We rent robot kits to schools and clubs, where students build them, drive them hard and send them back. We need a mecanum-wheel robot car kit with satellite positioning.

1. It drives forward, sideways and diagonally and spins on the spot. It reaches 0.5 m/s forward on a level floor and climbs a 10° ramp.
2. Nothing between the wheels hangs lower than 8 mm, because floors have cables and door bars.
3. Built, it fits a storage bay 300 mm long, 210 mm wide and 270 mm high, and weighs no more than 1 kg.
4. It runs a 45-minute lesson on one charge of our protected 18650 lithium-ion cells (3.7 V, 2600 mAh, 65 to 70 mm long, up to 18.8 mm across). Cells are changed without tools.
5. It follows a line on the floor, finds obstacles ahead and to both sides, obeys an infrared remote, shows lights, makes sounds and knows its position outdoors.
6. It is programmed and driven by Wi-Fi from 10 m. The controller keeps the Uno outline (68.6 x 53.3 mm) and header positions at 2.54 mm pitch, so that our expansion boards fit it.
7. It survives a hand leaning on its top deck with 50 N, a 10 N knock at its highest point, and a wheel held still under power.
8. Students build it with small screwdrivers and spanners. Each kit is rebuilt about 20 times.
9. It is used in dry rooms and playgrounds at 0 to 40 °C.
10. We need 5,000 a year. The maker is a school-kit workshop with small presses. Its moulds open in one straight line and have no side-moving cores.

## Design

**What the brief asks of the wheels**

At the 1 kg limit each of four wheels carries 2.45 N. The floor pushes a mecanum wheel only along its slanted roller, here at 43° to the axle. With a grip of 0.7 and a 30 mm wheel radius, a wheel slips at 2.45 x 0.7 x sin 43° x 0.03 = 0.035 N m. The ramp needs 9.81 x sin 10° x 0.03 / 4 = 0.013 N m per wheel. The harder cases are a hand and a knock. If 50 N lands over one axle, each wheel there carries 25 N plus about 2 N of car, and a hand at the side of the deck puts up to 45 N on one.

**Two decks, because one is too short**

The gearmotors stand at the sides and leave only a strip between them. Battery box (88 mm), controller (53.3 mm, laid across), line tracker (33 mm) and satellite receiver (39 mm) would fill 213 mm of it end to end. That is the whole length of the deck, with the obstacle sensor still to place. So a second deck stands on 40 mm pillars. The tracker and receiver stay below, and the battery, the servo and the other boards go on top.

Both decks are 2.5 mm black acrylic, laser-cut, so a changed module costs a new cutting file and no mould. They share an outline and a basic hole pattern. On four corner pillars only, 50 N in the middle would sag the upper deck by 50 x 195³ / (48 x 3000 x 112) = 23 mm. A middle pair of pillars halves the span. The bending stress is then about 17 MPa at worst, beside the openings for the leads, and up to double at their edges, against some 65 MPa for acrylic.

The motors point toward the middle of the car. Turned outward, the front ones would reach 10 mm past the deck's front edge.

**Nine rollers, so that the next one lands in time**

Each roller is 25.8 mm long, set at 43° to the axle on a 24 mm radius. Its centreline spans 2 x atan(8.8 / 24) = 40.3° of the wheel, just over the 40° pitch of nine. Eight of the same rollers would leave a gap of nearly 5° and a bump at each.

A TPE tread is moulded over a PP core, which turns on a 2 mm steel pin. Two like ABS hub halves trap the pins in pockets that open toward the wheel's middle. The moulds therefore open straight, and a half holds its rollers while the other goes on. The wheels come in two hands. Seen from above, the top rollers form an X.

**A wheel that slips before its motor stalls**

A size 130 motor turns at 9,600 rpm on 6 V. The train is 27/9 x 34/11 x 28/17 x 34/11 = 47.2, which gives 203 rpm and 0.64 m/s unloaded. Leaving out the 28/17 stage gives 28.7:1 and more speed, but rated torque falls from 0.02 to 0.012 N m, just short of the ramp's 0.013. With 47.2:1 the motor stalls at 0.08 N m, so the wheel slips first.

At stall the last mesh carries 0.08 / 0.0085 = 9.4 N. With a form factor of 0.3 that is 9.4 / (2.4 x 0.5 x 0.3) = 26 MPa in the teeth, which acetal and nylon bear. Gears and shells are moulded: there are 20,000 gearboxes a year. The shaft is turned from steel, to bear a leaning hand. Its gear is moulded onto six shallow flats, and its tapped end takes the wheel screw. Lengthwise only the nylon's grip holds the shaft in its gear, so a hard pull at a wheel may draw it out. A ring groove across the flats, 0.8 mm wide and 0.3 mm deep, must lock the two. The model that follows lacks this groove; it must be in it before release. It runs in plain bores in the ABS shells. An aluminium bracket bolts each gearbox to the deck, with threads in metal because this joint is remade at every rebuild.

**One sensor that turns, instead of three that look**

Three fixed ultrasonic sensors would cover ahead and both sides, but they need three boards and twelve wires. One sensor on a 9 g servo sweeps 180°. Its axis is vertical, so the servo lifts nothing; 0.16 N m at stall only has to beat inertia and the lead. The turning head reaches about 30 mm from its axis, and the controller's edge is 38.7 mm away.

The servo goes in from above with its lead attached. Body and lead need 22.8 + 1.2 = 24.0 mm. The window is 23.2 mm long, and a notch under the rear ear makes the way 24.4 mm.

**The antenna above the wires**

The leads arch over the controller to about 144 mm above the floor. One 80 mm mast section would put the antenna plate at 140.5 mm, level with them. Two sections put it at 220.5 mm.

A 10 N knock on top of the antenna, 176 mm above the deck, bends each post's foot by 10 x 176 / 2 = 880 N mm. An M3 core has a section modulus of 1.34 mm³, so the stud sees about 660 MPa. Brass would yield, so the studs are hardened steel. A slow push there tips the car at about 2.5 N if its mass sits midway between the axles.

**Power and boards**

Two cells in series give 7.4 V, and 8.4 V when full, so a converter holds the motors at 6 V. Four slipping motors take 4 x 0.5 A at 6 V and the servo 0.7 A at 5 V, about 2.3 A from the cells. Logic adds 0.3 A, so 2.6 Ah lasts about an hour.

The drives have a resettable fuse that holds 3 A. Logic has its own, so the controller keeps running when the drives trip. The slide switch cuts off the cells.

The controller has the Uno outline, with the motor shield plugged on top. The Wi-Fi module's antenna ends at the board's edge, and the shield carries no copper or pins over it or within 5 mm.

**Leads**

Leads from between the decks rise through 20 mm openings before and behind the controller. Each motor's cable tie also clamps its leads, so a pull doesn't reach the solder tags. The module plugs have no key and can go on backwards. On the ranger and the satellite receiver that reverses the supply, so these plugs are checked before switching on. A chip reversed that way can burn a finger, so keyed plugs must replace them. This is missed so far: they take more room on the shield, and its new layout is to be worked out.

**Bought parts**

Motors, servo, antenna, battery box, pillars, pins, connectors and screws are bought.

**Building and mending it**

Gearboxes and wheels are built first. Pillars, gearmotors, tracker and receiver go on the lower deck, then the wheels. The upper deck is fitted out on the bench and lowered on. Controller, shield, mast, antenna and plugs follow, then the cells and lid. A wheel comes off with one screw. Screws in acrylic are tightened lightly, since it cracks.

**Check against the brief**

1. Motion: all directions by wheel control. Speed is 0.64 m/s unloaded; to be tested on the floor. Ramp: met on torque, 0.013 N m needed against 0.02 rated.
2. Clearance: met. The lowest points are the tips of the lower module screws, at 9.6 mm.
3. Size: met, about 257 mm long with the antenna lead, 183 wide, 236.5 high. Mass: met by estimate, about 0.88 kg with the leads.
4. Lesson: met by calculation, about 60 minutes with warm cells; at 0 °C to be tested. Cells: met; the springs take 65 to 70 mm, the saddles up to 18.8, and the lid lifts off by hand.
5. Functions: all fitted. Line sensing from 11.5 mm up and outdoor reception are to be tested.
6. Wi-Fi at 10 m: to be tested. Two screw heads stand 2.2 mm from the antenna's ends, where the Uno outline puts them; if they or the brass pillars under them cost range, nylon ones must replace them. Expansion boards: missed while the car drives. They fit only in place of the motor shield, which has no sockets on top. It must get them and grow past the Uno outline, so that its lead plugs clear a board on top; room and free pins are to be worked out, and Wi-Fi is to be tested with such a board over the antenna. The model that follows has neither this shield nor the keyed plugs yet; both must be in it before release.
7. Hand: met for the shafts by calculation; the lower deck beside the brackets needs a load test. At the deck's edge over an axle one wheel takes up to 50 x 131.5 / 152 + 2 = 45 N. It acts 20.4 mm outside the root of the shaft's flats, and 12.9 x cos 43° = 9.4 mm further out when a roller meets the floor with its outer end. That makes 45 x 29.8 / 10.4 = 129 MPa, against some 350 MPa for free-cutting steel. Moist nylon would yield at about 50 MPa, and 27 N on the centre line over an axle already brings 27 x 20.4 / 10.4 = 53 MPa. The coupling is nylon, but its hexagon sees only 45 x 14.4 / 37 = 18 MPa. The lower deck needs 45 x 51.9 / (65 x 1.04) = 35 mm of its length to bear that at a 14 mm bracket; how far it spreads must be worked out, and the bracket lengthened if it falls short. A roller's pin may see 45 x 26.6 / 4 / 0.785 = 381 MPa and stay bent, so hardened pins must replace the soft ISO 2338 ones. Knock: met for the studs, 660 MPa against over 1,000 for hardness class 45H; the acrylic under the posts is to be tested. A longer push tips the car; the blow of that fall on the mast is still to be worked out. Held wheel: met for the teeth, 26 MPa against moist nylon's 50. One stalled motor's 1 A won't trip the fuse, and its 6 W can burn a finger within minutes. So the shield cuts off any motor that takes more than 0.7 A for 2 s, well above a slipping wheel's 0.5 A, until the drives are stopped. Held at part power just under that limit, a motor still takes up to 0.7 x 6 = 4.2 W; how hot it gets is to be tested, and the limit lowered if it can burn.
8. Tools: met for every screw, nut and stud. Hexagon sockets would need keys, so the battery box has cross-recessed screws, and the workshop glues the mast studs into the rear pillars and lower mast sections. Rebuilds: to be tested. The frame and the wheel screws have metal threads, but the hub, gearbox and servo-horn screws cut their own in plastic, which will wear: spare plastic parts or metal inserts must be provided. The motor ties have to be cut off, so releasable ones must replace them.
9. Climate: nothing is sealed, which suits dry use. The heat of the 6 V converter at 40 °C, with all motors just under their cut-off, is to be tested.
10. Moulds: met. Every moulded part is shaped for a straight opening. Volume: not shown; 180,000 rollers a year need cavities and cycle times worked out for the small presses.

One more point is open: the hub's lobes clear the floor by only 0.7 mm, so they will rub on carpet and once the treads wear. They must be cut back before release.

design.py (build123d, millimetres) builds the pieces and their assembly, and ends with product, the parts list, where each made piece names the folder of its shop programs. Its other words: bodies: what moves as one, the first standing still; joins: how the copies of a body hold; joints: a tree, each at 0 in the pose drawn; couples: gears, screws, belts and cables; rolls: how it runs on the floor; cables: drawn only; order: each copy with the way it comes from, and how far; show: about six seconds of the product at work; along: threaded on before the wire is fixed; yearly: how many are made in a year; spec: the ratings, loads, sizes and flows of such a product; drives: what moves each axis; tools: tool points with their payload. Part 1 of 3:

FILE: design.py
"""Four-wheel mecanum robot car with an ultrasonic pan head and a GPS antenna mast. It looks toward -y; +x is its left side."""

import functools
import math

from build123d import *


# Chassis
SHEET = 2.5  # black acrylic
WHEEL_R = 30
AXLE_RISE = 12  # axle above the lower deck
LOWER_Z = WHEEL_R - AXLE_RISE  # top of the lower deck
PILLAR = 40
UPPER_Z = LOWER_Z + PILLAR + SHEET  # top of the upper deck
FRONT_AXLE, REAR_AXLE = -66, 71
WHEEL_X = 76  # half the track
CORNER_X, CORNER_Y, WAIST_X = 42.5, 97.5, 37.5  # pillars
PILLAR_AF, STUD, PILLAR_THREAD = 4.7, 6, 9
M3_HOLE, M2_HOLE = 3.2, 2.2
DECK_EDGE = [(43.5, -110, 8), (55.5, -69, 10), (55.5, -57, 3), (43, -42, 3), (43, 42, 3), (55.5, 56, 3), (55.5, 69, 10), (46.5, 103.5, 3), (39.5, 103.5, 3), (34.5, 97.5, 2)]  # x, y, corner radius
CABLE_HOLE, CABLE_HOLE_Y = 20, 37
END_SLOT, END_SLOT_X, END_SLOT_Y = (11, 3), 23, (-105, 92)
SPARE_X, SPARE_Y = 18, (-15, 21)  # square of holes for add-on packs
PEG_HOLE, PEG_HOLES = 6, [(0, -102), (-45, -73), (45, -73)]

# Mast and antenna
MAST = 80  # one of two sections
MAST_Z = UPPER_Z + 2 * MAST
MAST_STUD = 16  # M3 of steel: brass would yield in the deck at a knock on the antenna
PLATE_L, PLATE_W, PAD = 110, 20, (41, 47)
ANTENNA, ANTENNA_H, ANTENNA_WALL = (38.5, 46), 13.5, 1.2
ANTENNA_LEAD_Z, COAX = 6, 2.8
BUNDLE_AT, BUNDLE_D = (16, 98, 40.3), 9  # where the spare lead is tied
ANTENNA_PANEL, ANTENNA_PANEL_Y = (17, 12), -7  # shallow oval in the top
PATCH, PATCH_H = 25, 4

# Mecanum wheel, about its axle z
ROLLERS, ROLLER_ANGLE = 9, 43
ROLLER_ORBIT, ROLLER_L, ROLLER_END_R = 24, 25.8, 4.5
ROLLER_R = WHEEL_R - ROLLER_ORBIT
ROLLER_GAP = 0.4
CORE_D, CORE_END_D, CORE_PROUD = 6.8, 5.6, 0.15
ROLLER_PIN, ROLLER_PIN_L, PIN_PLAY = 2, 32, 0.1
PIN_GRIP, GRIP_Z, PIN_MOUTH = 0.08, 9.6, 2.4  # above this height a pocket pinches its pin; below, it widens to its mouth
PLAY, LEAD_IN = 0.2, 0.3  # on the diameter of moulded running fits, and the chamfer at their mouths
HUB_W = 15.5  # half the wheel's width
BARREL_IN, BARREL_OUT = 14.7, 16.7
DISH_Z, DISH_ANGLE, DISH_BLEND = 13.8, 33, 2  # the face dips to the cap
FACE = [(18.2, HUB_W), (20.6, 14.9), (22.6, 13.7), (23.3, 11.8)]  # radius and height, from its crown to its rim
RIM_R, RIM_Z = FACE[-1]
FLANGE_Z, SKIRT_IN, SKIRT_TOP, SKIRT_Z, HUB_FILLET = 13.3, 21.2, 12.2, 6.6, 1  # the groove behind the face
LOBE_R, LOBE_L, LOBE_TAPER, LOBE_BLEND = 4.1, 9, 12, 2.5  # a teardrop: radius of its head, length to its tail, half angle, and its blend into the face
LOBE_ORBIT, LOBE_ANGLE, LOBE_Z = 25.2, 23.5, 10.6  # its head, from the roller's middle; the crests stay 0.7 off the floor
LOBE_SWEEP, LOBE_RISE = 160, 7  # its flank runs to the next roller's end, and climbs toward the face
GUSSET_IN, GUSSET_START, GUSSET_L, GUSSET_SKEW = 1.2, 1, 8, 6  # the gusset under a lobe stands back from its flank behind the head, and meets it at the tail
WEB, HUB_BOSS_D, HUB_BOSS_H, HUB_HEX = 1.8, 10.6, 5, 7
HUB_SCREW_R, HUB_SCREW_ANGLES, HUB_PEG_ANGLES = 10, (30, 150, 270), (60, 240)
HUB_SCREW, HUB_SCREW_L, HUB_POST_D, HUB_POST_H, HUB_PEG = 2.2, 8, 4.6, 7, 2.4
CAP_R, CAP_TOP = 14.5, 13.7
CAP_FLOOR, CAP_WALL, CAP_SEAT = 9.6, 1.2, 7
CAP_LEDGE, CAP_BAND, CAP_BAND_Z = 10.6, 12, 12.8  # the floor rises between these radii to a band round the rim
SPOKES, STEM_W, STEM_END, FORK_R, FORK_ANGLE = 5, 3, 7, 6, 25  # each spoke is a Y: a stem, and two ribs that leave it at this radius and angle
STEM_FLUTE = (2, 1, 0.3)  # length, width, depth
RIB_W, RIB_ROUND, LOOP_R, LOOP_CORNER = 1.3, 0.4, 14.2, 2  # the ribs of neighbouring spokes join in a loop round each window
CAP_BOSS_D, CAP_BOSS_RISE, CAP_WELL, CAP_FOOT_D = 7.4, 0.4, 5.2, HUB_BOSS_D - 0.4
COUPLING_D = 9
COLLAR_D, COLLAR_H = 10.6, 1.5  # the hub is clamped against this
WHEEL_SCREW, WHEEL_SCREW_L = 2, 20

# TT gearmotor: the output shaft is z, the face on the bracket is z = 0, the motor lies toward -x
BOX_T, BOX_W, BOX_NOSE, BOX_BACK, BOX_WALL, BOX_CORNER = 18.8, 22.5, 11.4, -26.3, 1.3, 4
SPLIT = BOX_T / 2
BOX_X = 36  # its inner face, from the car's middle
CRADLE_END, CRADLE_T, BULKHEAD = -37.3, 17.4, 1.5
LUG, LUG_END, LUG_HOLE_X, LUG_HOLE = (5.4, 2.8), 16.3, 13.8, 2.6
MOUNT_X, MOUNT_PITCH = -20.5, 17.5
BOX_SCREW, BOX_SCREW_L, BOX_SCREW_AT, BOX_SCREW_SEAT = 2, 12, (-23.1, 5), 15.6
BOX_PEG, BOX_PEGS = 1.6, [(8.7, 8.5), (-7.5, 9.2)]
HOOK_X, HOOK_L, HOOK_W, HOOK_H, HOOK_PLAY = -31.4, 2.2, 5, 1.5, 0.3
SHAFT_D, SHAFT_FLATS, SHAFT_OUT, FLAT_L = 5.4, 3.7, 14, 13.2
SHAFT_THREAD = 7  # for the wheel screw
OUTER_JOURNAL, JOURNAL_DRAFT = 5.8, 0.3  # the steel shaft is straight; its outer bore and the coupling's socket are drafted
MODULE, PRESSURE_ANGLE, BACKLASH = 0.5, 20, 0.03  # each gear's teeth are thinned by the backlash
PINION_TEETH, CROWN_TEETH = 9, 27
PINION_SHIFT, PINION_ADDENDUM, PINION_DEDENDUM = 0.45, 0.85, 1.15  # in modules
# Teeth of pinion and wheel; the pinion's shift and the addenda of both, in modules. Teeth, pin and journals are greased before the box is shut.
FIRST, SECOND, THIRD = (11, 34, 0.5, 0.9, 1.2), (17, 28, 0.25, 1.05, 1.1), (11, 34, 0.45, 0.9, 1.15)
GEAR_PLAY, JOURNAL_PLAY = 0.1, 0.15  # on the diameter of the steel pin and of the output shaft; with all play taken up, each spur mesh keeps a contact ratio of 1.1
PIN_X = -MODULE * (FIRST[0] + FIRST[1]) / 2
GEAR_PIN, GEAR_PIN_L, GEAR_PIN_Z = 1.5, 18, 1.3
GEAR_SEAT, END_PLAY = 4.8, 0.1
FIRST_Z, SECOND_Z, THIRD_Z = 8.3, 12.6, 14.8  # undersides of the three wheels
FIRST_FACE, SECOND_FACE, THIRD_FACE = 2, 1.8, 2.4  # their widths
SHAFT_HUB, PIN_HUB, SHAFT_BOSS = 7, 4.8, 7.4
SCAR_D, SCAR_ROOM = 3.2, 0.5  # each gear's ring gate leaves a scar on one end, which turns in so much more room
IDLER_PAD, IDLER_PAD_Y = 2, 5.8  # two in the shell bear the idler's wheel, so that its gated hub runs clear
CROWN_IN, CROWN_OUT, CROWN_WEB, CROWN_TOP = 6.4, 7.6, 1.1, FIRST_Z + FIRST_FACE + 0.3
CROWN_PAD = 1.6  # in the shell, under the crown's rim where the pinion presses on it
PINION_X, PINION_L = -17, 4.4
GUARD_R, GUARD_T, GUARD_TOP = 5.2, 0.9, 7.6  # ring on the crown gear that keeps the pinion on its shaft
CAN_D, CAN_FLATS, CAN_L, CAN_WALL, END_CAP_L = 20.2, 15.1, 19.5, 0.5, 5.5  # size 130 motor
MOTOR_SHAFT, MOTOR_FLAT, FRONT_BOSS, REAR_BOSS, BOSS_L = 2, 0.75, 6.2, 7, 1.8
TAG_Y, TAG_Z = 4.5, -21
STRAP_T, STRAP_W, STRAP_BEND, STRAP_END, STRAP_CORNER = 0.8, 13, 2.5, -28.4, 2
TIE_X, TIE_W, TIE_T = -41, 2.5, 1
BRACKET, BRACKET_PITCH = (14, 24, 5), 8  # along the car, high, thick
BRACKET_THREAD = 8.5
DRAFT = 1

# Pan head: 9 g servo, with the underside of its ears at z = 0 and its long end toward -x
PAN_Y = -63
SERVO, SERVO_EARS, SERVO_EAR_T, SERVO_PITCH = (22.8, 12.2), 32.3, 2.5, 27.8
SERVO_UP, SERVO_DOWN, SERVO_AXIS, SERVO_COLLAR, SERVO_TOP = 6.8, 15.9, 6.1, 11.6, 10.6
SERVO_WINDOW = (SERVO[1] + 0.5, SERVO[0] + 0.4)  # in the upper deck
SERVO_NOTCH_W, SERVO_NOTCH_L = 4.4, 1.2  # in the window's rear end, under the ear: the servo's lead passes here as it goes in
SPLINE, SPLINE_TEETH, SPLINE_TOP = 4.8, 20, 13.4
HORN_TOP, HORN_T, HORN_REACH, HORN_SCREW_X = 14.5, 1.5, 16, 10  # the servo's own cross horn
HORN_CROSS = (15, 4)  # its short arms bear the foot against a push on the face
FOOT_Z = UPPER_Z + HORN_TOP
FACE_Y, EYE_Z = -73, 92  # back of the faceplate, and height of the transducers
EYE_D, EYE_L, EYE_PITCH, EYE_LEGS, GAUZE = 16, 12, 26.4, 10, 1.2
FACE_BEND, FOOT_W, FOOT_END = 2.5, 36, -55.5
HORN_PILOT = 4  # the foot is centred on the head of the spline screw
FACE_SCREWS = (43, 17)
FACE_EDGE = [(26.8, -12, 8.7), (26.8, 3, 20), (25.2, 9.5, 10), (27.6, 21, 3.5), (13, 16.5, 12)]  # x, height over the transducers, corner radius
PIN_SLOT, PIN_SLOT_Z, OVAL, OVAL_Z = (10.6, 3.6), 8.5, (10, 4.6), -6.5

# Boards
PCB, PITCH, PIN, PIN_HOLE = 1.6, 2.54, 0.64, 1
CONTACT = PIN - 0.04  # a socket's springs grip the pin
HEADER_H, PIN_OUT, PIN_TAIL, ANGLED_H, ANGLED_GAP, PLUG_L, SOCKET_H = 2.5, 6, 2.8, 3.9, 1.8, 14, 8.5
MODULE_W, MODULE_NOSE, MODULE_TAIL, MODULE_HOLES, MODULE_HEADER = 24, 20, -12, 16, -5.6  # from between the two screws
LED_AT, BUZZER_AT, IR_AT = 11.5, 11, 13.5
LED_X, LED_Y, SIDE_X, SIDE_Y = 27.5, -88.5, 35.5, -54
BUZZER_D, BUZZER_H, BUZZER_LEGS = 12, 9.5, 7.6
BUZZER_TURN, IR_CRANK = 50, 3.5  # the buzzer's legs lie along the deck's edge, the receiver's are bent inward, clear of it
IR_LIFT, TAIL_WINDOW = 1.5, 2.5
TEST_POINTS, TEST_AT, TEST_PITCH = 6, 6.5, 2.2  # on the tracker
TRACKER_Y, TRACKER_BAR, TRACKER_NOSE, SENSOR_AT, SENSOR_PITCH = -82, (11, 32), 21, 15.5, 12.5
SENSOR, SENSOR_LEGS = (6.4, 4.9, 6.5), (3.6, PITCH)
GPS_Y, GPS_NOSE = 76, 27
SMA_D, SMA_AXIS, SMA_FLANGE, SMA_L = 6.35, PCB + 0.4, 1.7, 9.5  # SMA, 1/4-36
SMA_PRONG_X, SMA_PRONG_L = 4.25, 4.5
RANGER = (48, 21.6)
UNO = [(0, 0), (66, 0), (66, 2.5), (68.6, 5.1), (68.6, 37.8), (66, 40.4), (66, 51.8), (64.5, 53.3), (0, 53.3)]  # Arduino Uno R3 outline
UNO_HOLES = [(13.97, 2.54), (66.04, 7.62), (66.04, 35.56), (15.24, 50.8)]  # the last takes no screw
UNO_ROWS = {"high": (10, 30.23, 50.8), "low": (8, 54.61, 50.8), "power": (8, 36.83, 2.54), "analog": (6, 57.15, 2.54)}  # pins, and their middle
UNO_CORNER, BOARD_PILLAR = (35, 29), 14
CONTROLLER_Z = UPPER_Z + BOARD_PILLAR
SHIELD_Z = CONTROLLER_Z + PCB + SOCKET_H + HEADER_H
JACK_AT, JACK, JACK_AXIS, JACK_PINS = (-4, 7.6), (14.4, 9, 10.9), 6.4, [(13.7, 0), (7.7, 0), (10.7, -4.7)]  # from its mouth; DC-005 socket for a plug 5.5 x 2.1
JACK_BLADE, JACK_SLOT, JACK_TURNS = (2.5, 0.4), (3.2, 1), (90, 90, 0)  # its three flat lugs, their plated slots, and how each lies
UNO_END = max(u for u, _ in UNO)
ESP, ESP_ANTENNA = (18, 25.5, 3.1), 6.2  # ESP32-WROOM-32, and the length of its printed antenna
ESP_AT = (UNO_END - ESP[1] / 2, (UNO_HOLES[1][1] + UNO_HOLES[2][1]) / 2)  # the antenna ends at the controller's edge, midway between two screws
ESP_ROOT, ESP_MARGIN = UNO_END - ESP_ANTENNA, 5  # where the antenna begins; the shield has no copper or pins over it, nor so far round it
XH, XH_PITCH, XH_WALL = (7.4, 5.8, 7), 2.5, 0.75  # JST XH
MOTOR_PORTS = {"front left": (5.7, 28.4), "front right": (15.3, 28.4), "rear left": (5.7, 20.4), "rear right": (15.3, 20.4)}
PORT_COLUMNS, COLUMN_V, TURNED = [ESP_ROOT - ESP_MARGIN - 1 - k * PITCH for k in range(3)], 12.3, (0, 1)  # to clear that margin, the rows beside it are turned and two before it stand further forward
PORTS = {"gps": (4, 59.3, 44.1), "ranger": (4, 59.3, 40.3), "tracker": (5, 60.6, 36.5),  # pins, their middle on the shield, and the way of a turned row
         "left led": (3, 46.2, 16.2), "right led": (3, 46.2, 13.6), "infrared": (3, 46.2, 11), "buzzer": (3, PORT_COLUMNS[0], COLUMN_V, TURNED), "servo": (3, PORT_COLUMNS[1], COLUMN_V, TURNED)}
WIRE = 1.2

# Battery box, about the middle of its underside; the switch is at +x
BATTERY, BATTERY_Y, BATTERY_SEAM, BATTERY_WALL, BATTERY_FLOOR = (88, 42.5, 23), 63.5, 14.8, 1.3, 2
BATTERY_SCREWS, CELL_LIFT, INSULATOR = (44, 31), 0.5, (8, 0.25)
CELL_D, CELL_L, CELL_PITCH = 18.4, 69, 20  # 18650 with button top and protection circuit
CELL_BAY, SADDLE_X = 19, (-27, 17)  # the saddles take 18650 cells 18 to 18.8 across
CONTACT_W, CONTACT_T, CONTACT_RAIL, CELL_PIP = 10, 0.4, 2, 0.8
SPRING_FREE, SPRING_PRESS = 10, 6  # conical, 1.5 when flat: a cell of 65 presses it in by 2, one of 70 by 7
CELL_SPRING, SPRING_BITE = SPRING_FREE - SPRING_PRESS, 0.3  # as fitted, and drawn so far into the cell
SWITCH_Y, SWITCH_Z, SWITCH_WINDOW, SWITCH_TRAVEL = 9, 11.5, (7.5, 5.8), 3  # the window reaches up to the seam
CATCH, CATCH_T, CATCH_CORNER, CATCH_EYE, CATCH_EYE_Z = (7.5, 4), 0.6, 1.2, (2.8, 1.6), 13.8  # flush in the end wall; its barb fills the eye
SWITCH, SWITCH_RIB = (4.4, 11.6, 5.6), 0.6  # its body, and the ribs of its seat
LEAD_Y, LEAD_Z = -13.5, 10.5

UP, DOWN = (Align.CENTER, Align.CENTER, Align.MIN), (Align.CENTER, Align.CENTER, Align.MAX)


def polar(radius, angle):
    return radius * math.cos(math.radians(angle)), radius * math.sin(math.radians(angle))


def lean(height, angle=DRAFT):
    """What a drafted wall gives way over this height."""
    return abs(height) * math.tan(math.radians(angle))


def both_sides(points):
    """The points, and their mirror images across x = 0."""
    return [(side * x, *rest) for side in (1, -1) for x, *rest in points]


def rounded_outline(corners):
    """A face from corners (x, y, radius) of its half at +x."""
    whole = [*corners, *[(-x, y, r) for x, y, r in reversed(corners)]]
    with BuildSketch(mode=Mode.PRIVATE) as outline:
        Polygon(*[(x, y) for x, y, _ in whole], align=None)
        for x, y, radius in whole:
            if radius:
                fillet(outline.vertices().sort_by_distance((x, y, 0))[0], radius)
    return outline.sketch


def post(diameter, start, end, at=(0, 0), draft=DRAFT):
    """A drafted boss or core pin along z, of this diameter at its start and slimmer at its end."""
    way = Plane((*at, start), z_dir=(0, 0, end - start))
    return Solid.make_cone(diameter / 2, diameter / 2 - lean(end - start, draft), abs(end - start), way)


def lead_in(diameter, z, way, at=(0, 0), size=LEAD_IN):
    """The chamfer at the mouth of a bore that runs up (1) or down (-1) from this height."""
    return post(diameter + 2 * size, z, z + way * (size + 0.1), at, 45)


def double_d(diameter, flats):
    """A circle with two flats, which lie across y."""
    with BuildSketch(mode=Mode.PRIVATE) as section:
        Circle(diameter / 2)
        Rectangle(diameter + 1, flats, mode=Mode.INTERSECT)
    return section.sketch


# ---------------------------------------------------------------- mecanum wheel

ROLLER_PLACE = {hand: Pos(ROLLER_ORBIT, 0, 0) * Rot(-hand * ROLLER_ANGLE, 0, 0) for hand in (1, -1)}
ROLLER_TURNS = [Rot(0, 0, k * 360 / ROLLERS) for k in range(ROLLERS)]


def roller_radius(along):
    return ROLLER_R - (ROLLER_R - ROLLER_END_R) * (2 * along / ROLLER_L) ** 2


LOBE_PLACE = Pos(*polar(LOBE_ORBIT, LOBE_ANGLE), LOBE_Z) * Rot(0, 0, LOBE_SWEEP)  # x runs along the flank, which faces -y


def teardrop():
    """One lobe: its head closes a roller's end, its tail sweeps along the next roller into the face."""
    tail = LOBE_R - polar(LOBE_L, LOBE_TAPER)[1]
    with BuildPart(mode=Mode.PRIVATE) as lobe:
        with BuildSketch():
            with BuildLine():
                head = CenterArc((0, 0), LOBE_R, 180, -90 - LOBE_TAPER)
                end = CenterArc((LOBE_L, 0), tail, 90 - LOBE_TAPER, LOBE_TAPER - 90)
                Line(head @ 1, end @ 0)
                Line(end @ 1, head @ 0)
            make_face()
        revolve(axis=Axis.X)
    return LOBE_PLACE * Rot(0, 0, -LOBE_TAPER) * Rot(0, -LOBE_RISE, 0) * Rot(-90, 0, 0) * lobe.part


def gusset():
    """It stands on the skirt under a lobe's flank, and leaves a crease that sweeps up toward the tail."""
    with BuildPart(mode=Mode.PRIVATE) as web:
        with BuildSketch() as outline:
            with Locations((GUSSET_START, GUSSET_IN - LOBE_R)):
                Rectangle(GUSSET_L, LOBE_R, rotation=-GUSSET_SKEW, align=Align.MIN)
            fillet(outline.vertices().sort_by(Axis.Y)[:2], GUSSET_IN)
        extrude(amount=SKIRT_Z - 1 - LOBE_Z, taper=2)
    return LOBE_PLACE * web.part


@functools.cache
def lobed_body():
    """Barrel and flange before they are cored out: a dished saucer with nine lobes."""
    lip = BARREL_IN + lean(DISH_Z - WEB)
    brim, foot = lip + lean(HUB_W - DISH_Z, 90 - DISH_ANGLE), BARREL_IN - 1.5 * HUB_FILLET
    with BuildPart(mode=Mode.PRIVATE) as body:
        with BuildSketch(Plane.XZ) as section:
            with BuildLine():
                Spline(*FACE, tangents=((1, 0), (0, -1)))
                Polyline(FACE[-1], (RIM_R - lean(RIM_Z), 0), (foot, 0), (foot, WEB), (BARREL_IN, WEB), (lip, DISH_Z), (brim, HUB_W), FACE[0])
            make_face()
            for corner, radius in (((BARREL_IN, WEB), HUB_FILLET), ((lip, DISH_Z), HUB_FILLET), ((brim, HUB_W), DISH_BLEND)):
                fillet(section.vertices().sort_by_distance(corner)[0], radius)
        revolve(axis=Axis.Z)
        add([turn * teardrop() for turn in ROLLER_TURNS])
        fillet(body.edges(Select.NEW), LOBE_BLEND)
        add([turn * gusset() for turn in ROLLER_TURNS])
    return body.part


@functools.cache
def roller_room():
    """The room of one roller under the flange, open toward the wheel's middle."""
    end, flare, depth = ROLLER_L / 2 + ROLLER_GAP, 6, 10
    with BuildPart(mode=Mode.PRIVATE) as room:
        for along in (-end / 3, end / 3, end):
            r = roller_radius(along) + ROLLER_GAP
            x, y = polar(r, -flare)
            with BuildSketch(Plane.XY.offset(along)):
                with BuildLine():
                    ThreePointArc((x, y), (0, -r), (-x, y))
                    Polyline((-x, y), (-x - lean(depth, flare), depth), (x + lean(depth, flare), depth), (x, y))
                make_face()
        loft()
    return ROLLER_PLACE[1] * room.part


@functools.cache
def pin_pocket():
    """The pocket for one end of a roller pin; it opens toward the wheel's middle. Its cheeks grip the pin, so that a roller stands in one half until the other comes."""
    half, end, start = (ROLLER_PIN + PIN_PLAY) / 2, (ROLLER_PIN_L + PIN_PLAY) / 2, ROLLER_L / 2 - 2
    cos, sin = polar(1, ROLLER_ANGLE)
    back, tip, toe = [(s * sin + o * cos, s * cos - o * sin) for s, o in ((start, -half), (end, -half), (end, half))]
    low, seat = SKIRT_Z - 1, (ROLLER_PIN - PIN_GRIP) / 2
    cheek = [(seat - lean(HUB_W - end * cos, 0.6), HUB_W), (seat + lean(end * cos - GRIP_Z, 0.6), GRIP_Z), (PIN_MOUTH / 2, GRIP_Z - 1), (PIN_MOUTH / 2 + lean(GRIP_Z - 1 - low), low)]
    with BuildPart(mode=Mode.PRIVATE) as pocket:
        with BuildSketch(Plane.YZ.offset(ROLLER_ORBIT)):
            Polygon(back, (back[0], low), (toe[0] + lean(toe[1] - low, 2), low), toe, tip, align=None)
        extrude(amount=2 * half, both=True)
        with BuildSketch(Plane.XZ):
            with Locations((ROLLER_ORBIT, 0)):
                Polygon(*cheek[::-1], *[(-x, z) for x, z in cheek], align=None)
        extrude(amount=WHEEL_R, both=True, mode=Mode.INTERSECT)
    return pocket.part


@functools.cache
def flange_relief():
    """The room round the barrel, and the groove that cores the flange out between barrel and skirt."""
    inner = BARREL_OUT + lean(FLANGE_Z)
    with BuildPart(mode=Mode.PRIVATE) as relief:
        with BuildSketch(Plane.XZ) as section:
            Polygon((BARREL_OUT - lean(1), -1), (WHEEL_R, -1), (WHEEL_R, SKIRT_Z), (SKIRT_IN + lean(SKIRT_TOP - SKIRT_Z), SKIRT_Z), (SKIRT_IN, SKIRT_TOP),
                    (inner + 2 * HUB_FILLET, FLANGE_Z), (inner, FLANGE_Z), align=None)
            fillet([v for v in section.vertices() if v.Y > LOBE_Z], HUB_FILLET)
        revolve(axis=Axis.Z)
    return relief.part


@functools.cache
def hub_web():
    """Two like halves meet at z = 0: each has posts and pegs, and holes for those of the other."""
    with BuildPart(mode=Mode.PRIVATE) as web:
        Cylinder(BARREL_IN + HUB_FILLET, WEB, align=UP)
        add(post(HUB_BOSS_D, WEB, HUB_BOSS_H))
        for angle in HUB_SCREW_ANGLES:
            add(post(HUB_POST_D, WEB, HUB_POST_H, polar(HUB_SCREW_R, angle)))
            add(post(0.8 * HUB_SCREW + 0.05, 0, HUB_POST_H, polar(HUB_SCREW_R, angle), 0.5), mode=Mode.SUBTRACT)
            add(post(HUB_SCREW + 0.3, 0, WEB, polar(HUB_SCREW_R, -angle)), mode=Mode.SUBTRACT)
        for angle in HUB_PEG_ANGLES:
            add(post(HUB_PEG, 0, 0.3 - WEB, polar(HUB_SCREW_R, angle), 3))
            add(post(HUB_PEG + 0.1, 0, WEB, polar(HUB_SCREW_R, -angle)), mode=Mode.SUBTRACT)
        with BuildSketch():
            RegularPolygon((HUB_HEX + 0.1) / 2, 6, major_radius=False)
        extrude(amount=HUB_BOSS_H, taper=-0.6, mode=Mode.SUBTRACT)
        add(lead_in(HUB_HEX, HUB_BOSS_H, -1, size=0.75), mode=Mode.SUBTRACT)
    return web.part


@functools.cache
def make_right_hand_hub_half():
    with BuildPart() as hub:
        add(lobed_body())
        add(flange_relief(), mode=Mode.SUBTRACT)
        for turn in ROLLER_TURNS:
            add(turn * roller_room(), mode=Mode.SUBTRACT)
        add([turn * pin_pocket() for turn in ROLLER_TURNS], mode=Mode.SUBTRACT)
        add(hub_web())
    return hub.part


def make_left_hand_hub_half():
    right_hand = make_right_hand_hub_half()
    with BuildPart() as hub:
        add(right_hand)
        mirror(about=Plane.XZ, mode=Mode.REPLACE)
    return hub.part


def make_roller_core():
    end, bore = ROLLER_L / 2 + CORE_PROUD, (ROLLER_PIN + PLAY) / 2
    mouth = bore + lean(end, 0.6)
    with BuildPart() as core:
        with BuildSketch(Plane.XZ):
            Polygon((bore, 0), (mouth, end - LEAD_IN), (mouth + LEAD_IN, end), (CORE_END_D / 2, end), (CORE_END_D / 2, ROLLER_L / 2), (CORE_D / 2, 0), align=None)
            mirror(about=Plane.XZ)
        revolve(axis=Axis.Z)
    return core.part


def make_roller_tread():
    end = ROLLER_L / 2
    with BuildPart() as tread:
        with BuildSketch(Plane.XZ) as section:
            with BuildLine():
                ThreePointArc((ROLLER_END_R, -end), (ROLLER_R, 0), (ROLLER_END_R, end))
                Polyline((ROLLER_END_R, end), (CORE_END_D / 2, end), (CORE_D / 2, 0), (CORE_END_D / 2, -end), (ROLLER_END_R, -end))
            make_face()
            fillet([v for v in section.vertices() if abs(v.X - ROLLER_END_R) < 0.01], 0.4)
        revolve(axis=Axis.Z)
    return tread.part


def cap_window():
    """The opening between two spokes, about the x axis: it follows their stems, then their ribs, then the rim."""
    along, across = polar(CAP_R, FORK_ANGLE)
    flank = [(STEM_W, -STEM_W / 2), (FORK_R, -STEM_W / 2), (FORK_R + along, -STEM_W / 2 - across)]
    side = [(Rot(0, 0, 180 / SPOKES) * Pos(corner)).position for corner in flank]
    with BuildSketch(mode=Mode.PRIVATE) as window:
        Polygon(*[(p.X, -p.Y) for p in side], *[(p.X, p.Y) for p in reversed(side)], align=None)
        Circle(LOOP_R - RIB_W, mode=Mode.INTERSECT)
        fillet(window.vertices().group_by(Axis.X)[-1], LOOP_CORNER - RIB_W)
    return window.sketch


def make_hub_cap():
    floor = CAP_FLOOR + CAP_WALL
    with BuildPart() as cap:
        with BuildSketch(Plane.XY.offset(floor)):  # stems, ribs and loops
            Circle(STEM_END)
            with PolarLocations(0, SPOKES):
                add(offset(cap_window(), RIB_W, mode=Mode.PRIVATE))
        extrude(amount=CAP_TOP - floor, taper=DRAFT)
        add(Solid.make_cylinder(CAP_BAND, CAP_WALL, Plane.XY.offset(CAP_FLOOR)))
        with BuildSketch(Plane.XY.offset(CAP_FLOOR)):
            with PolarLocations(0, SPOKES):
                add(cap_window())
        extrude(amount=CAP_TOP - CAP_FLOOR, taper=-DRAFT, mode=Mode.SUBTRACT)
        fillet(cap.faces().sort_by(Axis.Z)[-1].edges(), RIB_ROUND)
        with BuildSketch(Plane.XZ) as band:
            Polygon((CAP_LEDGE, CAP_FLOOR), (CAP_R, CAP_FLOOR), (CAP_R - lean(CAP_BAND_Z - CAP_FLOOR), CAP_BAND_Z), (CAP_BAND, CAP_BAND_Z), (CAP_LEDGE + lean(CAP_WALL, 5), floor), align=None)
            fillet(band.vertices().sort_by_distance((CAP_BAND, CAP_BAND_Z))[0], 1)
        revolve(axis=Axis.Z)
        with BuildSketch(Plane.XY.offset(CAP_TOP - STEM_FLUTE[2])):
            with PolarLocations((CAP_BOSS_D / 2 + STEM_END) / 2, SPOKES, 180 / SPOKES):
                SlotOverall(*STEM_FLUTE[:2])
        extrude(amount=CAP_WALL, taper=-3, mode=Mode.SUBTRACT)
        add([post(CAP_BOSS_D, CAP_FLOOR, CAP_TOP + CAP_BOSS_RISE), post(CAP_FOOT_D, CAP_FLOOR, HUB_BOSS_H), post(CAP_FOOT_D, CAP_FLOOR, floor + 1, draft=10)])
        add([post(CAP_WELL, CAP_TOP + CAP_BOSS_RISE, CAP_SEAT), post(WHEEL_SCREW + 0.3, CAP_SEAT, HUB_BOSS_H)], mode=Mode.SUBTRACT)
    return cap.part


def make_coupling():
    """In the wheel's frame: a socket for the TT shaft (5.4 with flats 3.7), a collar, and a hexagon in the hub."""
    mouth = BOX_X + BOX_T + SHAFT_OUT - FLAT_L - WHEEL_X
    tip = HUB_BOSS_H - 0.5
    with BuildPart() as coupling:
        add([post(COUPLING_D, -HUB_BOSS_H, mouth, draft=0.7), post(COLLAR_D, -HUB_BOSS_H, -HUB_BOSS_H - COLLAR_H)])
        with BuildSketch(Plane.XY.offset(-HUB_BOSS_H)):
            RegularPolygon((HUB_HEX + 0.1) / 2, 6, major_radius=False)
        extrude(amount=HUB_BOSS_H + tip, taper=0.6)
        chamfer(coupling.faces().sort_by(Axis.Z)[-1].edges(), 0.4)
        add(shaft_end(SHAFT_D, mouth, 1, 0.1), mode=Mode.SUBTRACT)
        chamfer(coupling.faces().sort_by(Axis.Z)[0].inner_wires()[0].edges(), 0.4)
        add([post(WHEEL_SCREW + 0.6, mouth + FLAT_L, -HUB_BOSS_H, draft=0.6), post(WHEEL_SCREW + 0.7, tip, -HUB_BOSS_H, draft=0.6)], mode=Mode.SUBTRACT)
    return coupling.part


# ---------------------------------------------------------------- gearmotor

def half_tooth(teeth, shift, radius):
    """Half the angle of an involute tooth at this radius, in degrees."""
    alpha, pitch = math.radians(PRESSURE_ANGLE), MODULE * teeth / 2
    there = math.acos(min(pitch * math.cos(alpha) / radius, 1))
    thick = MODULE * (math.pi / 2 + 2 * shift * math.tan(alpha)) - BACKLASH
    return math.degrees(thick / (2 * pitch) + math.tan(alpha) - alpha - math.tan(there) + there)


def gear_outline(teeth, shift, addendum, dedendum):
    """Involute teeth with round roots, the first along +x."""
    pitch = MODULE * teeth / 2
    root, tip = pitch + MODULE * (shift - dedendum), pitch + MODULE * (shift + addendum)
    foot = max(pitch * math.cos(math.radians(PRESSURE_ANGLE)), root)
    edges = []
    for k in range(teeth):
        middle = k * 360 / teeth
        rising, falling = [[polar(r, middle + side * half_tooth(teeth, shift, r)) for r in (root, foot, (foot + tip) / 2, tip)] for side in (-1, 1)]
        for flank in (rising, falling):
            edges.append(Edge.make_three_point_arc(*flank[1:]))
            if foot > root:
                edges.append(Edge.make_line(*flank[:2]))
        edges.append(Edge.make_line(rising[-1], falling[-1]))
        edges.append(Edge.make_three_point_arc(falling[0], polar(root - 0.2 * MODULE, middle + 180 / teeth), polar(root, middle + 360 / teeth - half_tooth(teeth, shift, root))))
    face = Face(Wire(edges))
    return face if face.normal_at().Z > 0 else -face


def pinion_of(stage):
    teeth, _, shift, addendum, mate = stage
    return gear_outline(teeth, shift, addendum, mate + 0.05)


def wheel_of(stage):
    _, teeth, shift, mate, addendum = stage
    return gear_outline(teeth, -shift, addendum, mate + 0.05)


def add_teeth(outline, start, end):
    extrude(Pos(0, 0, start) * outline, amount=end - start)


def make_motor_pinion():
    """Pressed on up to the shoulder of the flat, which carries the torque."""
    with BuildPart() as pinion:
        add_teeth(gear_outline(PINION_TEETH, PINION_SHIFT, PINION_ADDENDUM, PINION_DEDENDUM), 0, PINION_L)
        with BuildSketch():
            Circle((MOTOR_SHAFT - 0.06) / 2)
            with Locations((MOTOR_FLAT + 1, 0)):
                Rectangle(2, 2, mode=Mode.SUBTRACT)
        extrude(amount=PINION_L, mode=Mode.SUBTRACT)
        add(lead_in(MOTOR_SHAFT - 0.2, 0, 1), mode=Mode.SUBTRACT)
    return pinion.part


def crown_tooth_section(radius):
    """A face gear's tooth is a rack tooth whose pressure angle grows with the radius."""
    pitch = MODULE * PINION_TEETH / 2
    base, rolling = pitch * math.cos(math.radians(PRESSURE_ANGLE)), radius * PINION_TEETH / CROWN_TEETH
    slope = math.tan(math.acos(base / rolling))
    half = rolling * math.radians(180 / PINION_TEETH - half_tooth(PINION_TEETH, PINION_SHIFT, rolling)) - BACKLASH
    root = pitch + MODULE * (PINION_SHIFT + PINION_ADDENDUM + 0.3)
    tip = max(pitch + MODULE * (PINION_SHIFT - PINION_DEDENDUM + 0.1), base ** 2 / rolling)  # lower at the inner end, where it would undercut the pinion
    corners = [(radius, side * (half + (depth - rolling) * slope), SPLIT - depth) for side, depth in ((-1, root), (1, root), (1, tip), (-1, tip))]
    return Face(Wire.make_polygon(corners))


def make_crown_gear():
    """It runs on its back, where the tooth force holds it; its end play is above."""
    bottom = GEAR_SEAT
    sections = [crown_tooth_section(r) for r in (CROWN_IN, MODULE * CROWN_TEETH / 2 + 0.15, CROWN_OUT - 0.05)]
    rim = sections[0].bounding_box().min.Z
    tooth = Solid.make_loft([s.outer_wire() for s in sections], ruled=True)
    with BuildPart() as gear:
        with BuildSketch(Plane.XZ):
            Polygon((0, bottom), (CROWN_OUT, bottom), (CROWN_OUT, rim), (CROWN_IN - 0.1, rim), (CROWN_IN - 0.3, bottom + CROWN_WEB), (0, bottom + CROWN_WEB), align=None)
            with Locations((GUARD_R - GUARD_T / 2, bottom + CROWN_WEB)):
                Trapezoid(GUARD_T, GUARD_TOP - bottom - CROWN_WEB, 90 - 2 * DRAFT, align=(Align.CENTER, Align.MIN))
        revolve(axis=Axis.Z)
        with PolarLocations(0, CROWN_TEETH):
            add(tooth)
        add_teeth(pinion_of(FIRST), bottom + CROWN_WEB, CROWN_TOP)
        Hole((GEAR_PIN + GEAR_PLAY) / 2)
        add(lead_in(GEAR_PIN + GEAR_PLAY, bottom, 1), mode=Mode.SUBTRACT)
    return gear.part


def journal(start, end, play=0):
    """The inner half of the output shaft, or a bore that runs on it."""
    return Solid.make_cylinder((SHAFT_D + play) / 2, abs(end - start), Plane.XY.offset(min(start, end)))


def make_idler_gear():
    """Turns freely round the output shaft."""
    with BuildPart() as gear:
        add(post(SHAFT_HUB, FIRST_Z, GEAR_SEAT + END_PLAY + SCAR_ROOM))
        add_teeth(wheel_of(FIRST), FIRST_Z, FIRST_Z + FIRST_FACE)
        add_teeth(pinion_of(SECOND), FIRST_Z + FIRST_FACE, THIRD_Z - END_PLAY)
        add([journal(THIRD_Z, GEAR_SEAT, JOURNAL_PLAY), lead_in(SHAFT_D + JOURNAL_PLAY, THIRD_Z - END_PLAY, -1)], mode=Mode.SUBTRACT)
    return gear.part


def make_pin_gear():
    """Turns on the steel pin, over the crown gear."""
    bottom = CROWN_TOP + END_PLAY
    with BuildPart() as gear:
        add(post(PIN_HUB, SECOND_Z, bottom))
        add_teeth(wheel_of(SECOND), SECOND_Z, SECOND_Z + SECOND_FACE)
        add_teeth(pinion_of(THIRD), SECOND_Z + SECOND_FACE, BOX_T - BOX_WALL - END_PLAY)
        Hole((GEAR_PIN + GEAR_PLAY) / 2)
        add([post(SCAR_D, bottom, bottom + SCAR_ROOM, draft=5), lead_in(GEAR_PIN + GEAR_PLAY, bottom + SCAR_ROOM, 1)], mode=Mode.SUBTRACT)
    return gear.part


def shaft_end(diameter, start, way, play=0):
    """The socket for the flatted end of a TT shaft: drafted, and of the named size and play half way along."""
    grow = lean(FLAT_L, JOURNAL_DRAFT) + play
    with BuildPart(mode=Mode.PRIVATE) as end:
        with BuildSketch(Plane((0, 0, start), (1, 0, 0), (0, 0, way))):
            add(double_d(diameter + grow, SHAFT_FLATS + grow))
        extrude(amount=FLAT_L, taper=JOURNAL_DRAFT)
    return end.part


def make_output_shaft():
    """Turned from steel. Its gear is moulded onto six shallow flats, against the shoulder of the outer journal. The ring groove that locks it lengthwise is still to be added."""
    top, collar = BOX_T + SHAFT_OUT, BOX_T - BOX_WALL - END_PLAY
    seat = top - FLAT_L
    with BuildPart() as shaft:
        add(journal(0, THIRD_Z))
        with BuildSketch(Plane.XY.offset(THIRD_Z)):
            Circle(OUTER_JOURNAL / 2)
            RegularPolygon((SHAFT_D + 0.1) / 2, 6, major_radius=False, mode=Mode.INTERSECT)
        extrude(amount=collar - THIRD_Z)
        add(Solid.make_cylinder(OUTER_JOURNAL / 2, seat - collar, Plane.XY.offset(collar)))
        extrude(Pos(0, 0, seat) * double_d(SHAFT_D, SHAFT_FLATS), amount=FLAT_L)
        ends = shaft.faces().sort_by(Axis.Z)
        chamfer([*ends[0].edges(), *ends[-1].edges()], 0.3)
        with Locations((0, 0, top)):
            Cylinder(WHEEL_SCREW / 2, SHAFT_THREAD, align=DOWN, mode=Mode.SUBTRACT)  # M2
            Cylinder(0.8, SHAFT_THREAD + 1.5, align=DOWN, mode=Mode.SUBTRACT)
    return shaft.part


def make_output_gear():
    """Moulded onto the steel shaft."""
    with BuildPart() as gear:
        add_teeth(wheel_of(THIRD), THIRD_Z, THIRD_Z + THIRD_FACE)
        add(post(SHAFT_HUB, THIRD_Z + THIRD_FACE, BOX_T - BOX_WALL - END_PLAY))
        add(make_output_shaft(), mode=Mode.SUBTRACT)
    return gear.part


def across(points):
    """The points, and their mirror images across y = 0."""
    return [(x, side * y) for x, y in points for side in (1, -1)]


def box_outline(inset, back):
    with BuildSketch(mode=Mode.PRIVATE) as outline:
        with Locations(((BOX_NOSE - inset + back) / 2, 0)):
            Rectangle(BOX_NOSE - inset - back, BOX_W - 2 * inset)
        fillet(outline.vertices().group_by(Axis.X)[-1], BOX_CORNER - inset)
    return outline.sketch


@functools.cache
def shell_rooms():
    """The gear room and the motor's bed of a shell half that stands on its parting face."""
    with BuildPart(mode=Mode.PRIVATE) as rooms:
        extrude(box_outline(BOX_WALL, BOX_BACK + BULKHEAD), amount=SPLIT - BOX_WALL, taper=DRAFT)
        fillet(rooms.faces().sort_by(Axis.Z)[-1].edges(), 0.4)
        with BuildSketch(Plane.YZ.offset(CRADLE_END - 1)):
            add(double_d(CAN_D + 0.1, CAN_FLATS + 0.1))
        bed = extrude(amount=BOX_BACK - CRADLE_END + 2, mode=Mode.PRIVATE)
        add(split(bed, Plane((BOX_BACK, 0, CAN_FLATS / 2), z_dir=(-1, 0, -lean(1))), mode=Mode.PRIVATE))
        with Locations((BOX_BACK, 0, 0)):
            Cylinder((FRONT_BOSS + 0.1) / 2, 4 * BULKHEAD, rotation=(0, 90, 0))
    return rooms.part


@functools.cache
def shell_half():
    """What both halves share, standing on the parting face: gear room, motor cradle, strap hook, lug and bosses."""
    floor = SPLIT - BOX_WALL
    with BuildPart(mode=Mode.PRIVATE) as half:
        extrude(box_outline(0, BOX_BACK), amount=SPLIT, taper=DRAFT)
        fillet(half.faces().sort_by(Axis.Z)[-1].edges(), 0.5)
        with BuildSketch(Plane.YZ.offset(BOX_BACK + 0.5)):
            add(double_d(BOX_W - 0.1, CRADLE_T))
            Rectangle(BOX_W, BOX_T, align=(Align.CENTER, Align.MIN), mode=Mode.INTERSECT)
        extrude(amount=CRADLE_END - BOX_BACK - 0.5)
        with BuildSketch(Plane.XZ):
            Polygon((CRADLE_END, 0), (CRADLE_END + lean(SPLIT), SPLIT), (CRADLE_END - 1, SPLIT), (CRADLE_END - 1, 0), align=None)
        extrude(amount=BOX_W, both=True, mode=Mode.SUBTRACT)
        with BuildSketch(Plane.XZ):  # the hook has a ramp toward the motor
            seat = CRADLE_T / 2
            Polygon((HOOK_X, seat), (HOOK_X, seat + HOOK_H), (HOOK_X - 0.8, seat + HOOK_H), (HOOK_X - HOOK_L, seat), align=None)
        extrude(amount=HOOK_W / 2, both=True)
        with BuildSketch():
            with Locations((LUG_END - 3, 0)):
                RectangleRounded(6, LUG[0], 0.6)
            with Locations((LUG_HOLE_X, 0)):
                Circle(LUG_HOLE / 2, mode=Mode.SUBTRACT)
        extrude(amount=LUG[1] / 2)
        add(shell_rooms(), mode=Mode.SUBTRACT)
        inside = extrude(box_outline(BOX_WALL / 2, BOX_BACK + BULKHEAD / 2), amount=SPLIT, mode=Mode.PRIVATE)
        for at in across([(MOUNT_X, MOUNT_PITCH / 2)]):
            add(post(M3_HOLE + 2.4, floor + 0.2, 0, at) & inside)
        for at in across([BOX_SCREW_AT]):
            add(post(6.4, floor + 0.2, 0, at, 5) & inside)
        add([post(M3_HOLE + 0.1, 0, SPLIT, at, 0.6) for at in across([(MOUNT_X, MOUNT_PITCH / 2)])], mode=Mode.SUBTRACT)
    return half.part


def make_inner_shell():
    """The half on the bracket: it carries the gears on two bosses, and backs the crown gear under its mesh."""
    half = Pos(0, 0, SPLIT) * Rot(180, 0, 0) * shell_half()
    with BuildPart() as shell:
        add(half)
        add([post(SHAFT_BOSS, BOX_WALL, GEAR_SEAT), post(GEAR_PIN + 2.8, BOX_WALL, GEAR_SEAT, (PIN_X, 0))])
        add(post(CROWN_PAD, BOX_WALL, GEAR_SEAT, (PIN_X - CROWN_OUT + CROWN_PAD / 2, 0)))
        add([post(IDLER_PAD, BOX_WALL, FIRST_Z - END_PLAY, at) for at in across([(0, IDLER_PAD_Y)])])
        with Locations((PIN_X, 0, GEAR_PIN_Z)):
            Cylinder((GEAR_PIN + 0.05) / 2, GEAR_SEAT, align=UP, mode=Mode.SUBTRACT)
        add([journal(GEAR_SEAT, 0, JOURNAL_PLAY), lead_in(SHAFT_D + JOURNAL_PLAY, GEAR_SEAT, -1), lead_in(GEAR_PIN + 0.05, GEAR_SEAT, -1, (PIN_X, 0))], mode=Mode.SUBTRACT)
        for at in across(BOX_PEGS):
            add([post(BOX_PEG + 0.7, BOX_WALL - 0.2, SPLIT, at), post(BOX_PEG, SPLIT, SPLIT + 2, at, 3)])
        add([post(0.8 * BOX_SCREW + 0.05, SPLIT, BOX_WALL, at, 0.5) for at in across([BOX_SCREW_AT])], mode=Mode.SUBTRACT)
    return shell.part

def make_outer_shell():
    """The half toward the wheel, with the screw heads."""
    half = Pos(0, 0, SPLIT) * shell_half()
    with BuildPart() as shell:
        add(half)
        add([post(4.2, BOX_T, BOX_T + 1.8, (PIN_X, 0), 3), post(SHAFT_D + 2.6, BOX_T, BOX_T + 0.5, draft=10)])
        with Locations((PIN_X, 0, GEAR_PIN_Z + GEAR_PIN_L + END_PLAY)):
            Cylinder((GEAR_PIN + 0.05) / 2, 3, align=DOWN, mode=Mode.SUBTRACT)
        add(post(OUTER_JOURNAL + JOURNAL_PLAY, BOX_T - BOX_WALL - END_PLAY, BOX_T + 1, draft=JOURNAL_DRAFT), mode=Mode.SUBTRACT)
        add([lead_in(OUTER_JOURNAL + JOURNAL_PLAY, BOX_T - BOX_WALL, 1), lead_in(GEAR_PIN + 0.05, BOX_T - BOX_WALL + SCAR_ROOM, 1, (PIN_X, 0))], mode=Mode.SUBTRACT)
        add(post(SCAR_D, BOX_T - BOX_WALL, BOX_T - BOX_WALL + SCAR_ROOM, (PIN_X, 0), 5), mode=Mode.SUBTRACT)
        for at in across(BOX_PEGS):
            add(post(BOX_PEG + 2.2, BOX_T - BOX_WALL + 0.2, SPLIT, at))
            add(post(BOX_PEG + 0.1, SPLIT, BOX_T - BOX_WALL, at, 0.6), mode=Mode.SUBTRACT)
        for at in across([BOX_SCREW_AT]):
            add([post(BOX_SCREW + 0.3, SPLIT, BOX_SCREW_SEAT, at, 0.5), post(4, BOX_T, BOX_SCREW_SEAT, at, 0.5)], mode=Mode.SUBTRACT)
    return shell.part


def make_motor_can():
    """Size 130 motor: the shaft points to +z from the front face at z = 0, the flats lie across y."""
    with BuildPart() as can:
        extrude(double_d(CAN_D, CAN_FLATS), amount=-CAN_L)
        fillet(can.faces().sort_by(Axis.Z)[-1].edges(), 0.8)
        extrude(Pos(0, 0, -CAN_WALL) * double_d(CAN_D - 2 * CAN_WALL, CAN_FLATS - 2 * CAN_WALL), amount=-CAN_L, mode=Mode.SUBTRACT)
        Cylinder(FRONT_BOSS / 2, BOSS_L, align=UP)
        Hole((MOTOR_SHAFT + 0.06) / 2)
    return can.part


def make_motor_magnet():
    with BuildPart() as magnet:
        with BuildSketch(Plane.XY.offset(-3)):
            add(double_d(CAN_D - 2 * CAN_WALL, CAN_FLATS - 2.5))
            Circle(6.7, mode=Mode.SUBTRACT)
            with Locations((3.5, 0)):
                Rectangle(CAN_D, CAN_D, align=(Align.MIN, Align.CENTER), mode=Mode.INTERSECT)
        extrude(amount=-12)
    return magnet.part


def make_motor_end_cap():
    back = -CAN_L - END_CAP_L
    with BuildPart() as cap:
        extrude(Pos(0, 0, -CAN_L) * double_d(CAN_D, CAN_FLATS), amount=-END_CAP_L)
        fillet(cap.faces().sort_by(Axis.Z)[0].edges(), 2)
        extrude(Pos(0, 0, -CAN_L) * double_d(CAN_D - 3, CAN_FLATS - 3), amount=1.7 - END_CAP_L, mode=Mode.SUBTRACT)
        with Locations((0, 0, back)):
            Cylinder(REAR_BOSS / 2, BOSS_L, align=DOWN)
            Hole((MOTOR_SHAFT + 0.06) / 2)
        with Locations(*[(x, -CAN_FLATS / 2, TAG_Z) for x in (-TAG_Y, TAG_Y)]):
            Box(0.3, 4, 2, mode=Mode.SUBTRACT)  # slits for the brushes
    return cap.part


def make_motor_brush():
    """A leaf that rubs on the commutator; its tag stands out through the end cap."""
    with BuildPart() as brush:
        with BuildSketch():
            with BuildLine():
                Polyline((TAG_Y, -CAN_FLATS / 2 - 3), (TAG_Y, -5), (2.15, -1.5), (2.15, 1.5))
                offset(amount=0.15, kind=Kind.INTERSECTION)
            make_face()
        extrude(amount=1, both=True)
    return brush.part


def make_motor_rotor():
    tip, back = PINION_X - BOX_BACK, -CAN_L - END_CAP_L - BOSS_L - 0.8
    with BuildPart() as rotor:
        with Locations((0, 0, tip)):
            Cylinder(MOTOR_SHAFT / 2, tip - back, align=DOWN)
        chamfer(rotor.edges().filter_by(GeomType.CIRCLE), 0.2)
        with Locations((MOTOR_FLAT + 1, 0, tip)):
            Box(2, 2, PINION_L, align=DOWN, mode=Mode.SUBTRACT)
        with BuildSketch(Plane.XY.offset(-5)):  # three laminated poles
            Circle(6.3)
            Circle(5.2, mode=Mode.SUBTRACT)
            with PolarLocations(5.5, 3, start_angle=60):
                Rectangle(3, 1.6, mode=Mode.SUBTRACT)
            with PolarLocations(2.8, 3):
                Rectangle(5.6, 2)
        extrude(amount=-8.5)
        with Locations((0, 0, -9.25)):  # windings
            with PolarLocations(3.1, 3):
                Box(2.8, 4.4, 12.5)
        with Locations((0, 0, -CAN_WALL - END_PLAY)):
            Cylinder(1.8, 3, align=DOWN)  # spacer
        with Locations((0, 0, 1.7 + END_PLAY - CAN_L - END_CAP_L)):
            Cylinder(2, 6, align=UP)  # commutator
    return rotor.part


STRAP_BACK = BOX_BACK - CAN_L - END_CAP_L  # where it bears on the motor
STRAP_WINDOW, TAG_SLOT = (HOOK_L + 1, HOOK_W + 1), (3.2, 1.5)
WINDOW_X = HOOK_X + HOOK_PLAY - STRAP_WINDOW[0] / 2


def make_motor_strap():
    with BuildPart() as strap:
        for grow, mode in ((STRAP_T, Mode.ADD), (0, Mode.SUBTRACT)):
            with BuildSketch(Plane.XZ) as side:
                with Locations((STRAP_END, SPLIT)):
                    Rectangle(STRAP_END - STRAP_BACK + grow, CRADLE_T + 2 * grow, align=(Align.MAX, Align.CENTER))
                fillet(side.vertices().group_by(Axis.X)[0], STRAP_BEND + grow)
            extrude(amount=STRAP_W / 2, both=True, mode=mode)
        fillet(strap.edges().filter_by(Axis.Z).group_by(Axis.X)[-1], STRAP_CORNER)
        with Locations((WINDOW_X, 0, SPLIT)):
            Box(*STRAP_WINDOW, 2 * BOX_T, mode=Mode.SUBTRACT)
        with Locations(*[(*at, STRAP_T / 2) for at in across([(BOX_BACK + TAG_Z, TAG_Y)])]):
            Box(*TAG_SLOT, 2 * STRAP_T, mode=Mode.SUBTRACT)  # for the motor's tags
        with Locations((STRAP_BACK, 0, SPLIT)):
            Cylinder((REAR_BOSS + PLAY) / 2, 4, rotation=(0, 90, 0), mode=Mode.SUBTRACT)
    return strap.part


def make_motor_tie():
    """Cable tie 2.5 x 100, drawn round can, strap and the two leads at -y; its head is at +x."""
    corner, flat = (STRAP_W / 2, CRADLE_T / 2 + STRAP_T), CAN_D / 2
    shoulder = (math.sqrt(flat ** 2 - 4 ** 2), 4)
    with BuildSketch(mode=Mode.PRIVATE) as bundle:
        half = [corner, shoulder, (shoulder[0], -shoulder[1]), (corner[0], -corner[1]), (TAG_Y + WIRE / 2, -corner[1] - WIRE)]
        Polygon(*half[::-1], *[(-x, y) for x, y in half], align=None)
        add(double_d(CAN_D, CAN_FLATS))
    with BuildPart() as tie:
        with BuildSketch():
            add(bundle.sketch)
            offset(amount=TIE_T)
            add(bundle.sketch, mode=Mode.SUBTRACT)
        extrude(amount=TIE_W / 2, both=True)
        with BuildSketch(Plane.YZ.offset(flat + 0.1)):
            RectangleRounded(5, 4.7, 1)
        extrude(amount=3.6)
    return tie.part


def make_motor_bracket():
    """Stands on z = 0; the gearbox lies on its face at +x."""
    length, height, thick = BRACKET
    with BuildPart() as bracket:
        Box(thick, length, height, align=UP)
        with Locations(*[(0, 0, AXLE_RISE + side * MOUNT_PITCH / 2) for side in (-1, 1)]):
            Cylinder(M3_HOLE / 2, thick, rotation=(0, 90, 0), mode=Mode.SUBTRACT)
        with GridLocations(0, BRACKET_PITCH, 1, 2):
            Cylinder(1.5, BRACKET_THREAD, align=UP, mode=Mode.SUBTRACT)  # M3
            Cylinder(1.25, BRACKET_THREAD + 1.5, align=UP, mode=Mode.SUBTRACT)
    return bracket.part


# ---------------------------------------------------------------- decks, mast and head

CORNERS = {"front left": (1, -1), "front right": (-1, -1), "rear left": (1, 1), "rear right": (-1, 1)}  # side, end
AXLE_Y = {-1: FRONT_AXLE, 1: REAR_AXLE}
PILLARS = both_sides([(CORNER_X, -CORNER_Y), (WAIST_X, 0)]) + both_sides([(CORNER_X, CORNER_Y)])  # the last two carry the mast
BRACKETS = [(side * (BOX_X - BRACKET[2] / 2), AXLE_Y[end] + end * MOUNT_X) for side, end in CORNERS.values()]
BRACKET_SCREWS = [(x, y + k * BRACKET_PITCH / 2) for x, y in BRACKETS for k in (-1, 1)]
BOARD_PILLARS = [(UNO_CORNER[0] - u, UNO_CORNER[1] - v) for u, v in UNO_HOLES]
BATTERY_HOLES = [(x, BATTERY_Y + y) for x, y in across(both_sides([(BATTERY_SCREWS[0] / 2, BATTERY_SCREWS[1] / 2)]))]
SERVO_MIDDLE = SERVO_AXIS - SERVO[0] / 2
SERVO_HOLES = [(0, PAN_Y + SERVO_MIDDLE + k * SERVO_PITCH / 2) for k in (-1, 1)]
MODULES = {"left led": Pos(LED_X, LED_Y, UPPER_Z) * Rot(0, 0, -90), "right led": Pos(-LED_X, LED_Y, UPPER_Z) * Rot(0, 0, -90),
           "infrared": Pos(SIDE_X, SIDE_Y, UPPER_Z), "buzzer": Pos(-SIDE_X, SIDE_Y, UPPER_Z) * Rot(0, 0, 180),
           "tracker": Pos(0, TRACKER_Y, LOWER_Z) * Rot(0, 0, -90), "gps": Pos(0, GPS_Y, LOWER_Z) * Rot(0, 0, 90)}
MODULE_SCREWS = across([(0, MODULE_HOLES / 2)])
DEVICE_LEGS = {"led": [(LED_AT, k * PITCH / 2) for k in (-1, 1)], "infrared": [(IR_AT - IR_CRANK, k * PITCH) for k in (-1, 0, 1)],
               "buzzer": [(BUZZER_AT + x, y) for x, y in (polar(k * BUZZER_LEGS / 2, BUZZER_TURN) for k in (-1, 1))]}
SENSORS = [(SENSOR_AT, k * SENSOR_PITCH) for k in (-1, 0, 1)]
EYES = both_sides([(EYE_PITCH / 2, 0)])
RANGER_HOLES = across(both_sides([(FACE_SCREWS[0] / 2, FACE_SCREWS[1] / 2)]))


def row(pins, x=0, y=0, along=(1, 0)):
    """The pins of a header about its middle."""
    return [(x + along[0] * (k - (pins - 1) / 2) * PITCH, y + along[1] * (k - (pins - 1) / 2) * PITCH) for k in range(pins)]


def cut_holes(diameter, points):
    with Locations(*points):
        Circle(diameter / 2, mode=Mode.SUBTRACT)


def on_plan(place, points):
    return [tuple((place * Pos(x, y)).position)[:2] for x, y in points]


def deck_blank():
    """What both decks share: outline, pillar holes, cable openings, end slots and the controller's holes."""
    with BuildSketch(mode=Mode.PRIVATE) as blank:
        add(rounded_outline(DECK_EDGE))
        cut_holes(M3_HOLE, PILLARS + BOARD_PILLARS)
        cut_holes(CABLE_HOLE, across([(0, CABLE_HOLE_Y)]))
        with Locations(*both_sides([(END_SLOT_X, y) for y in END_SLOT_Y])):
            RectangleRounded(*END_SLOT, 0.5, mode=Mode.SUBTRACT)
    return blank.sketch


def cut_module_seat(module, legs=()):
    """Two screw holes, and windows for the solder tails under a module."""
    place = MODULES[module]
    cut_holes(M3_HOLE, on_plan(place, MODULE_SCREWS))
    for tails in filter(None, (row(PORTS[module][0], MODULE_HEADER, 0, (0, 1)), legs)):
        with BuildSketch(mode=Mode.PRIVATE) as window:
            ends = on_plan(place, [tails[0], tails[-1]])
            SlotCenterPoint((Vector(ends[0]) + Vector(ends[1])) / 2, ends[0], TAIL_WINDOW)
        add(window.sketch, mode=Mode.SUBTRACT)


def lower_deck_flat():
    with BuildSketch(mode=Mode.PRIVATE) as flat:
        add(deck_blank())
        cut_holes(M3_HOLE, BRACKET_SCREWS + both_sides([(SPARE_X, y) for y in SPARE_Y]))
        cut_module_seat("tracker")
        cut_module_seat("gps")
        with Locations((0, TRACKER_Y - SENSOR_AT)):  # the line sensors look through here
            RectangleRounded(2 * SENSOR_PITCH + SENSOR[1] + 1.2, SENSOR[0] + 1.2, 0.8, mode=Mode.SUBTRACT)
    return flat.sketch


def make_lower_deck():
    with BuildPart() as deck:
        extrude(lower_deck_flat(), amount=SHEET)
    return deck.part
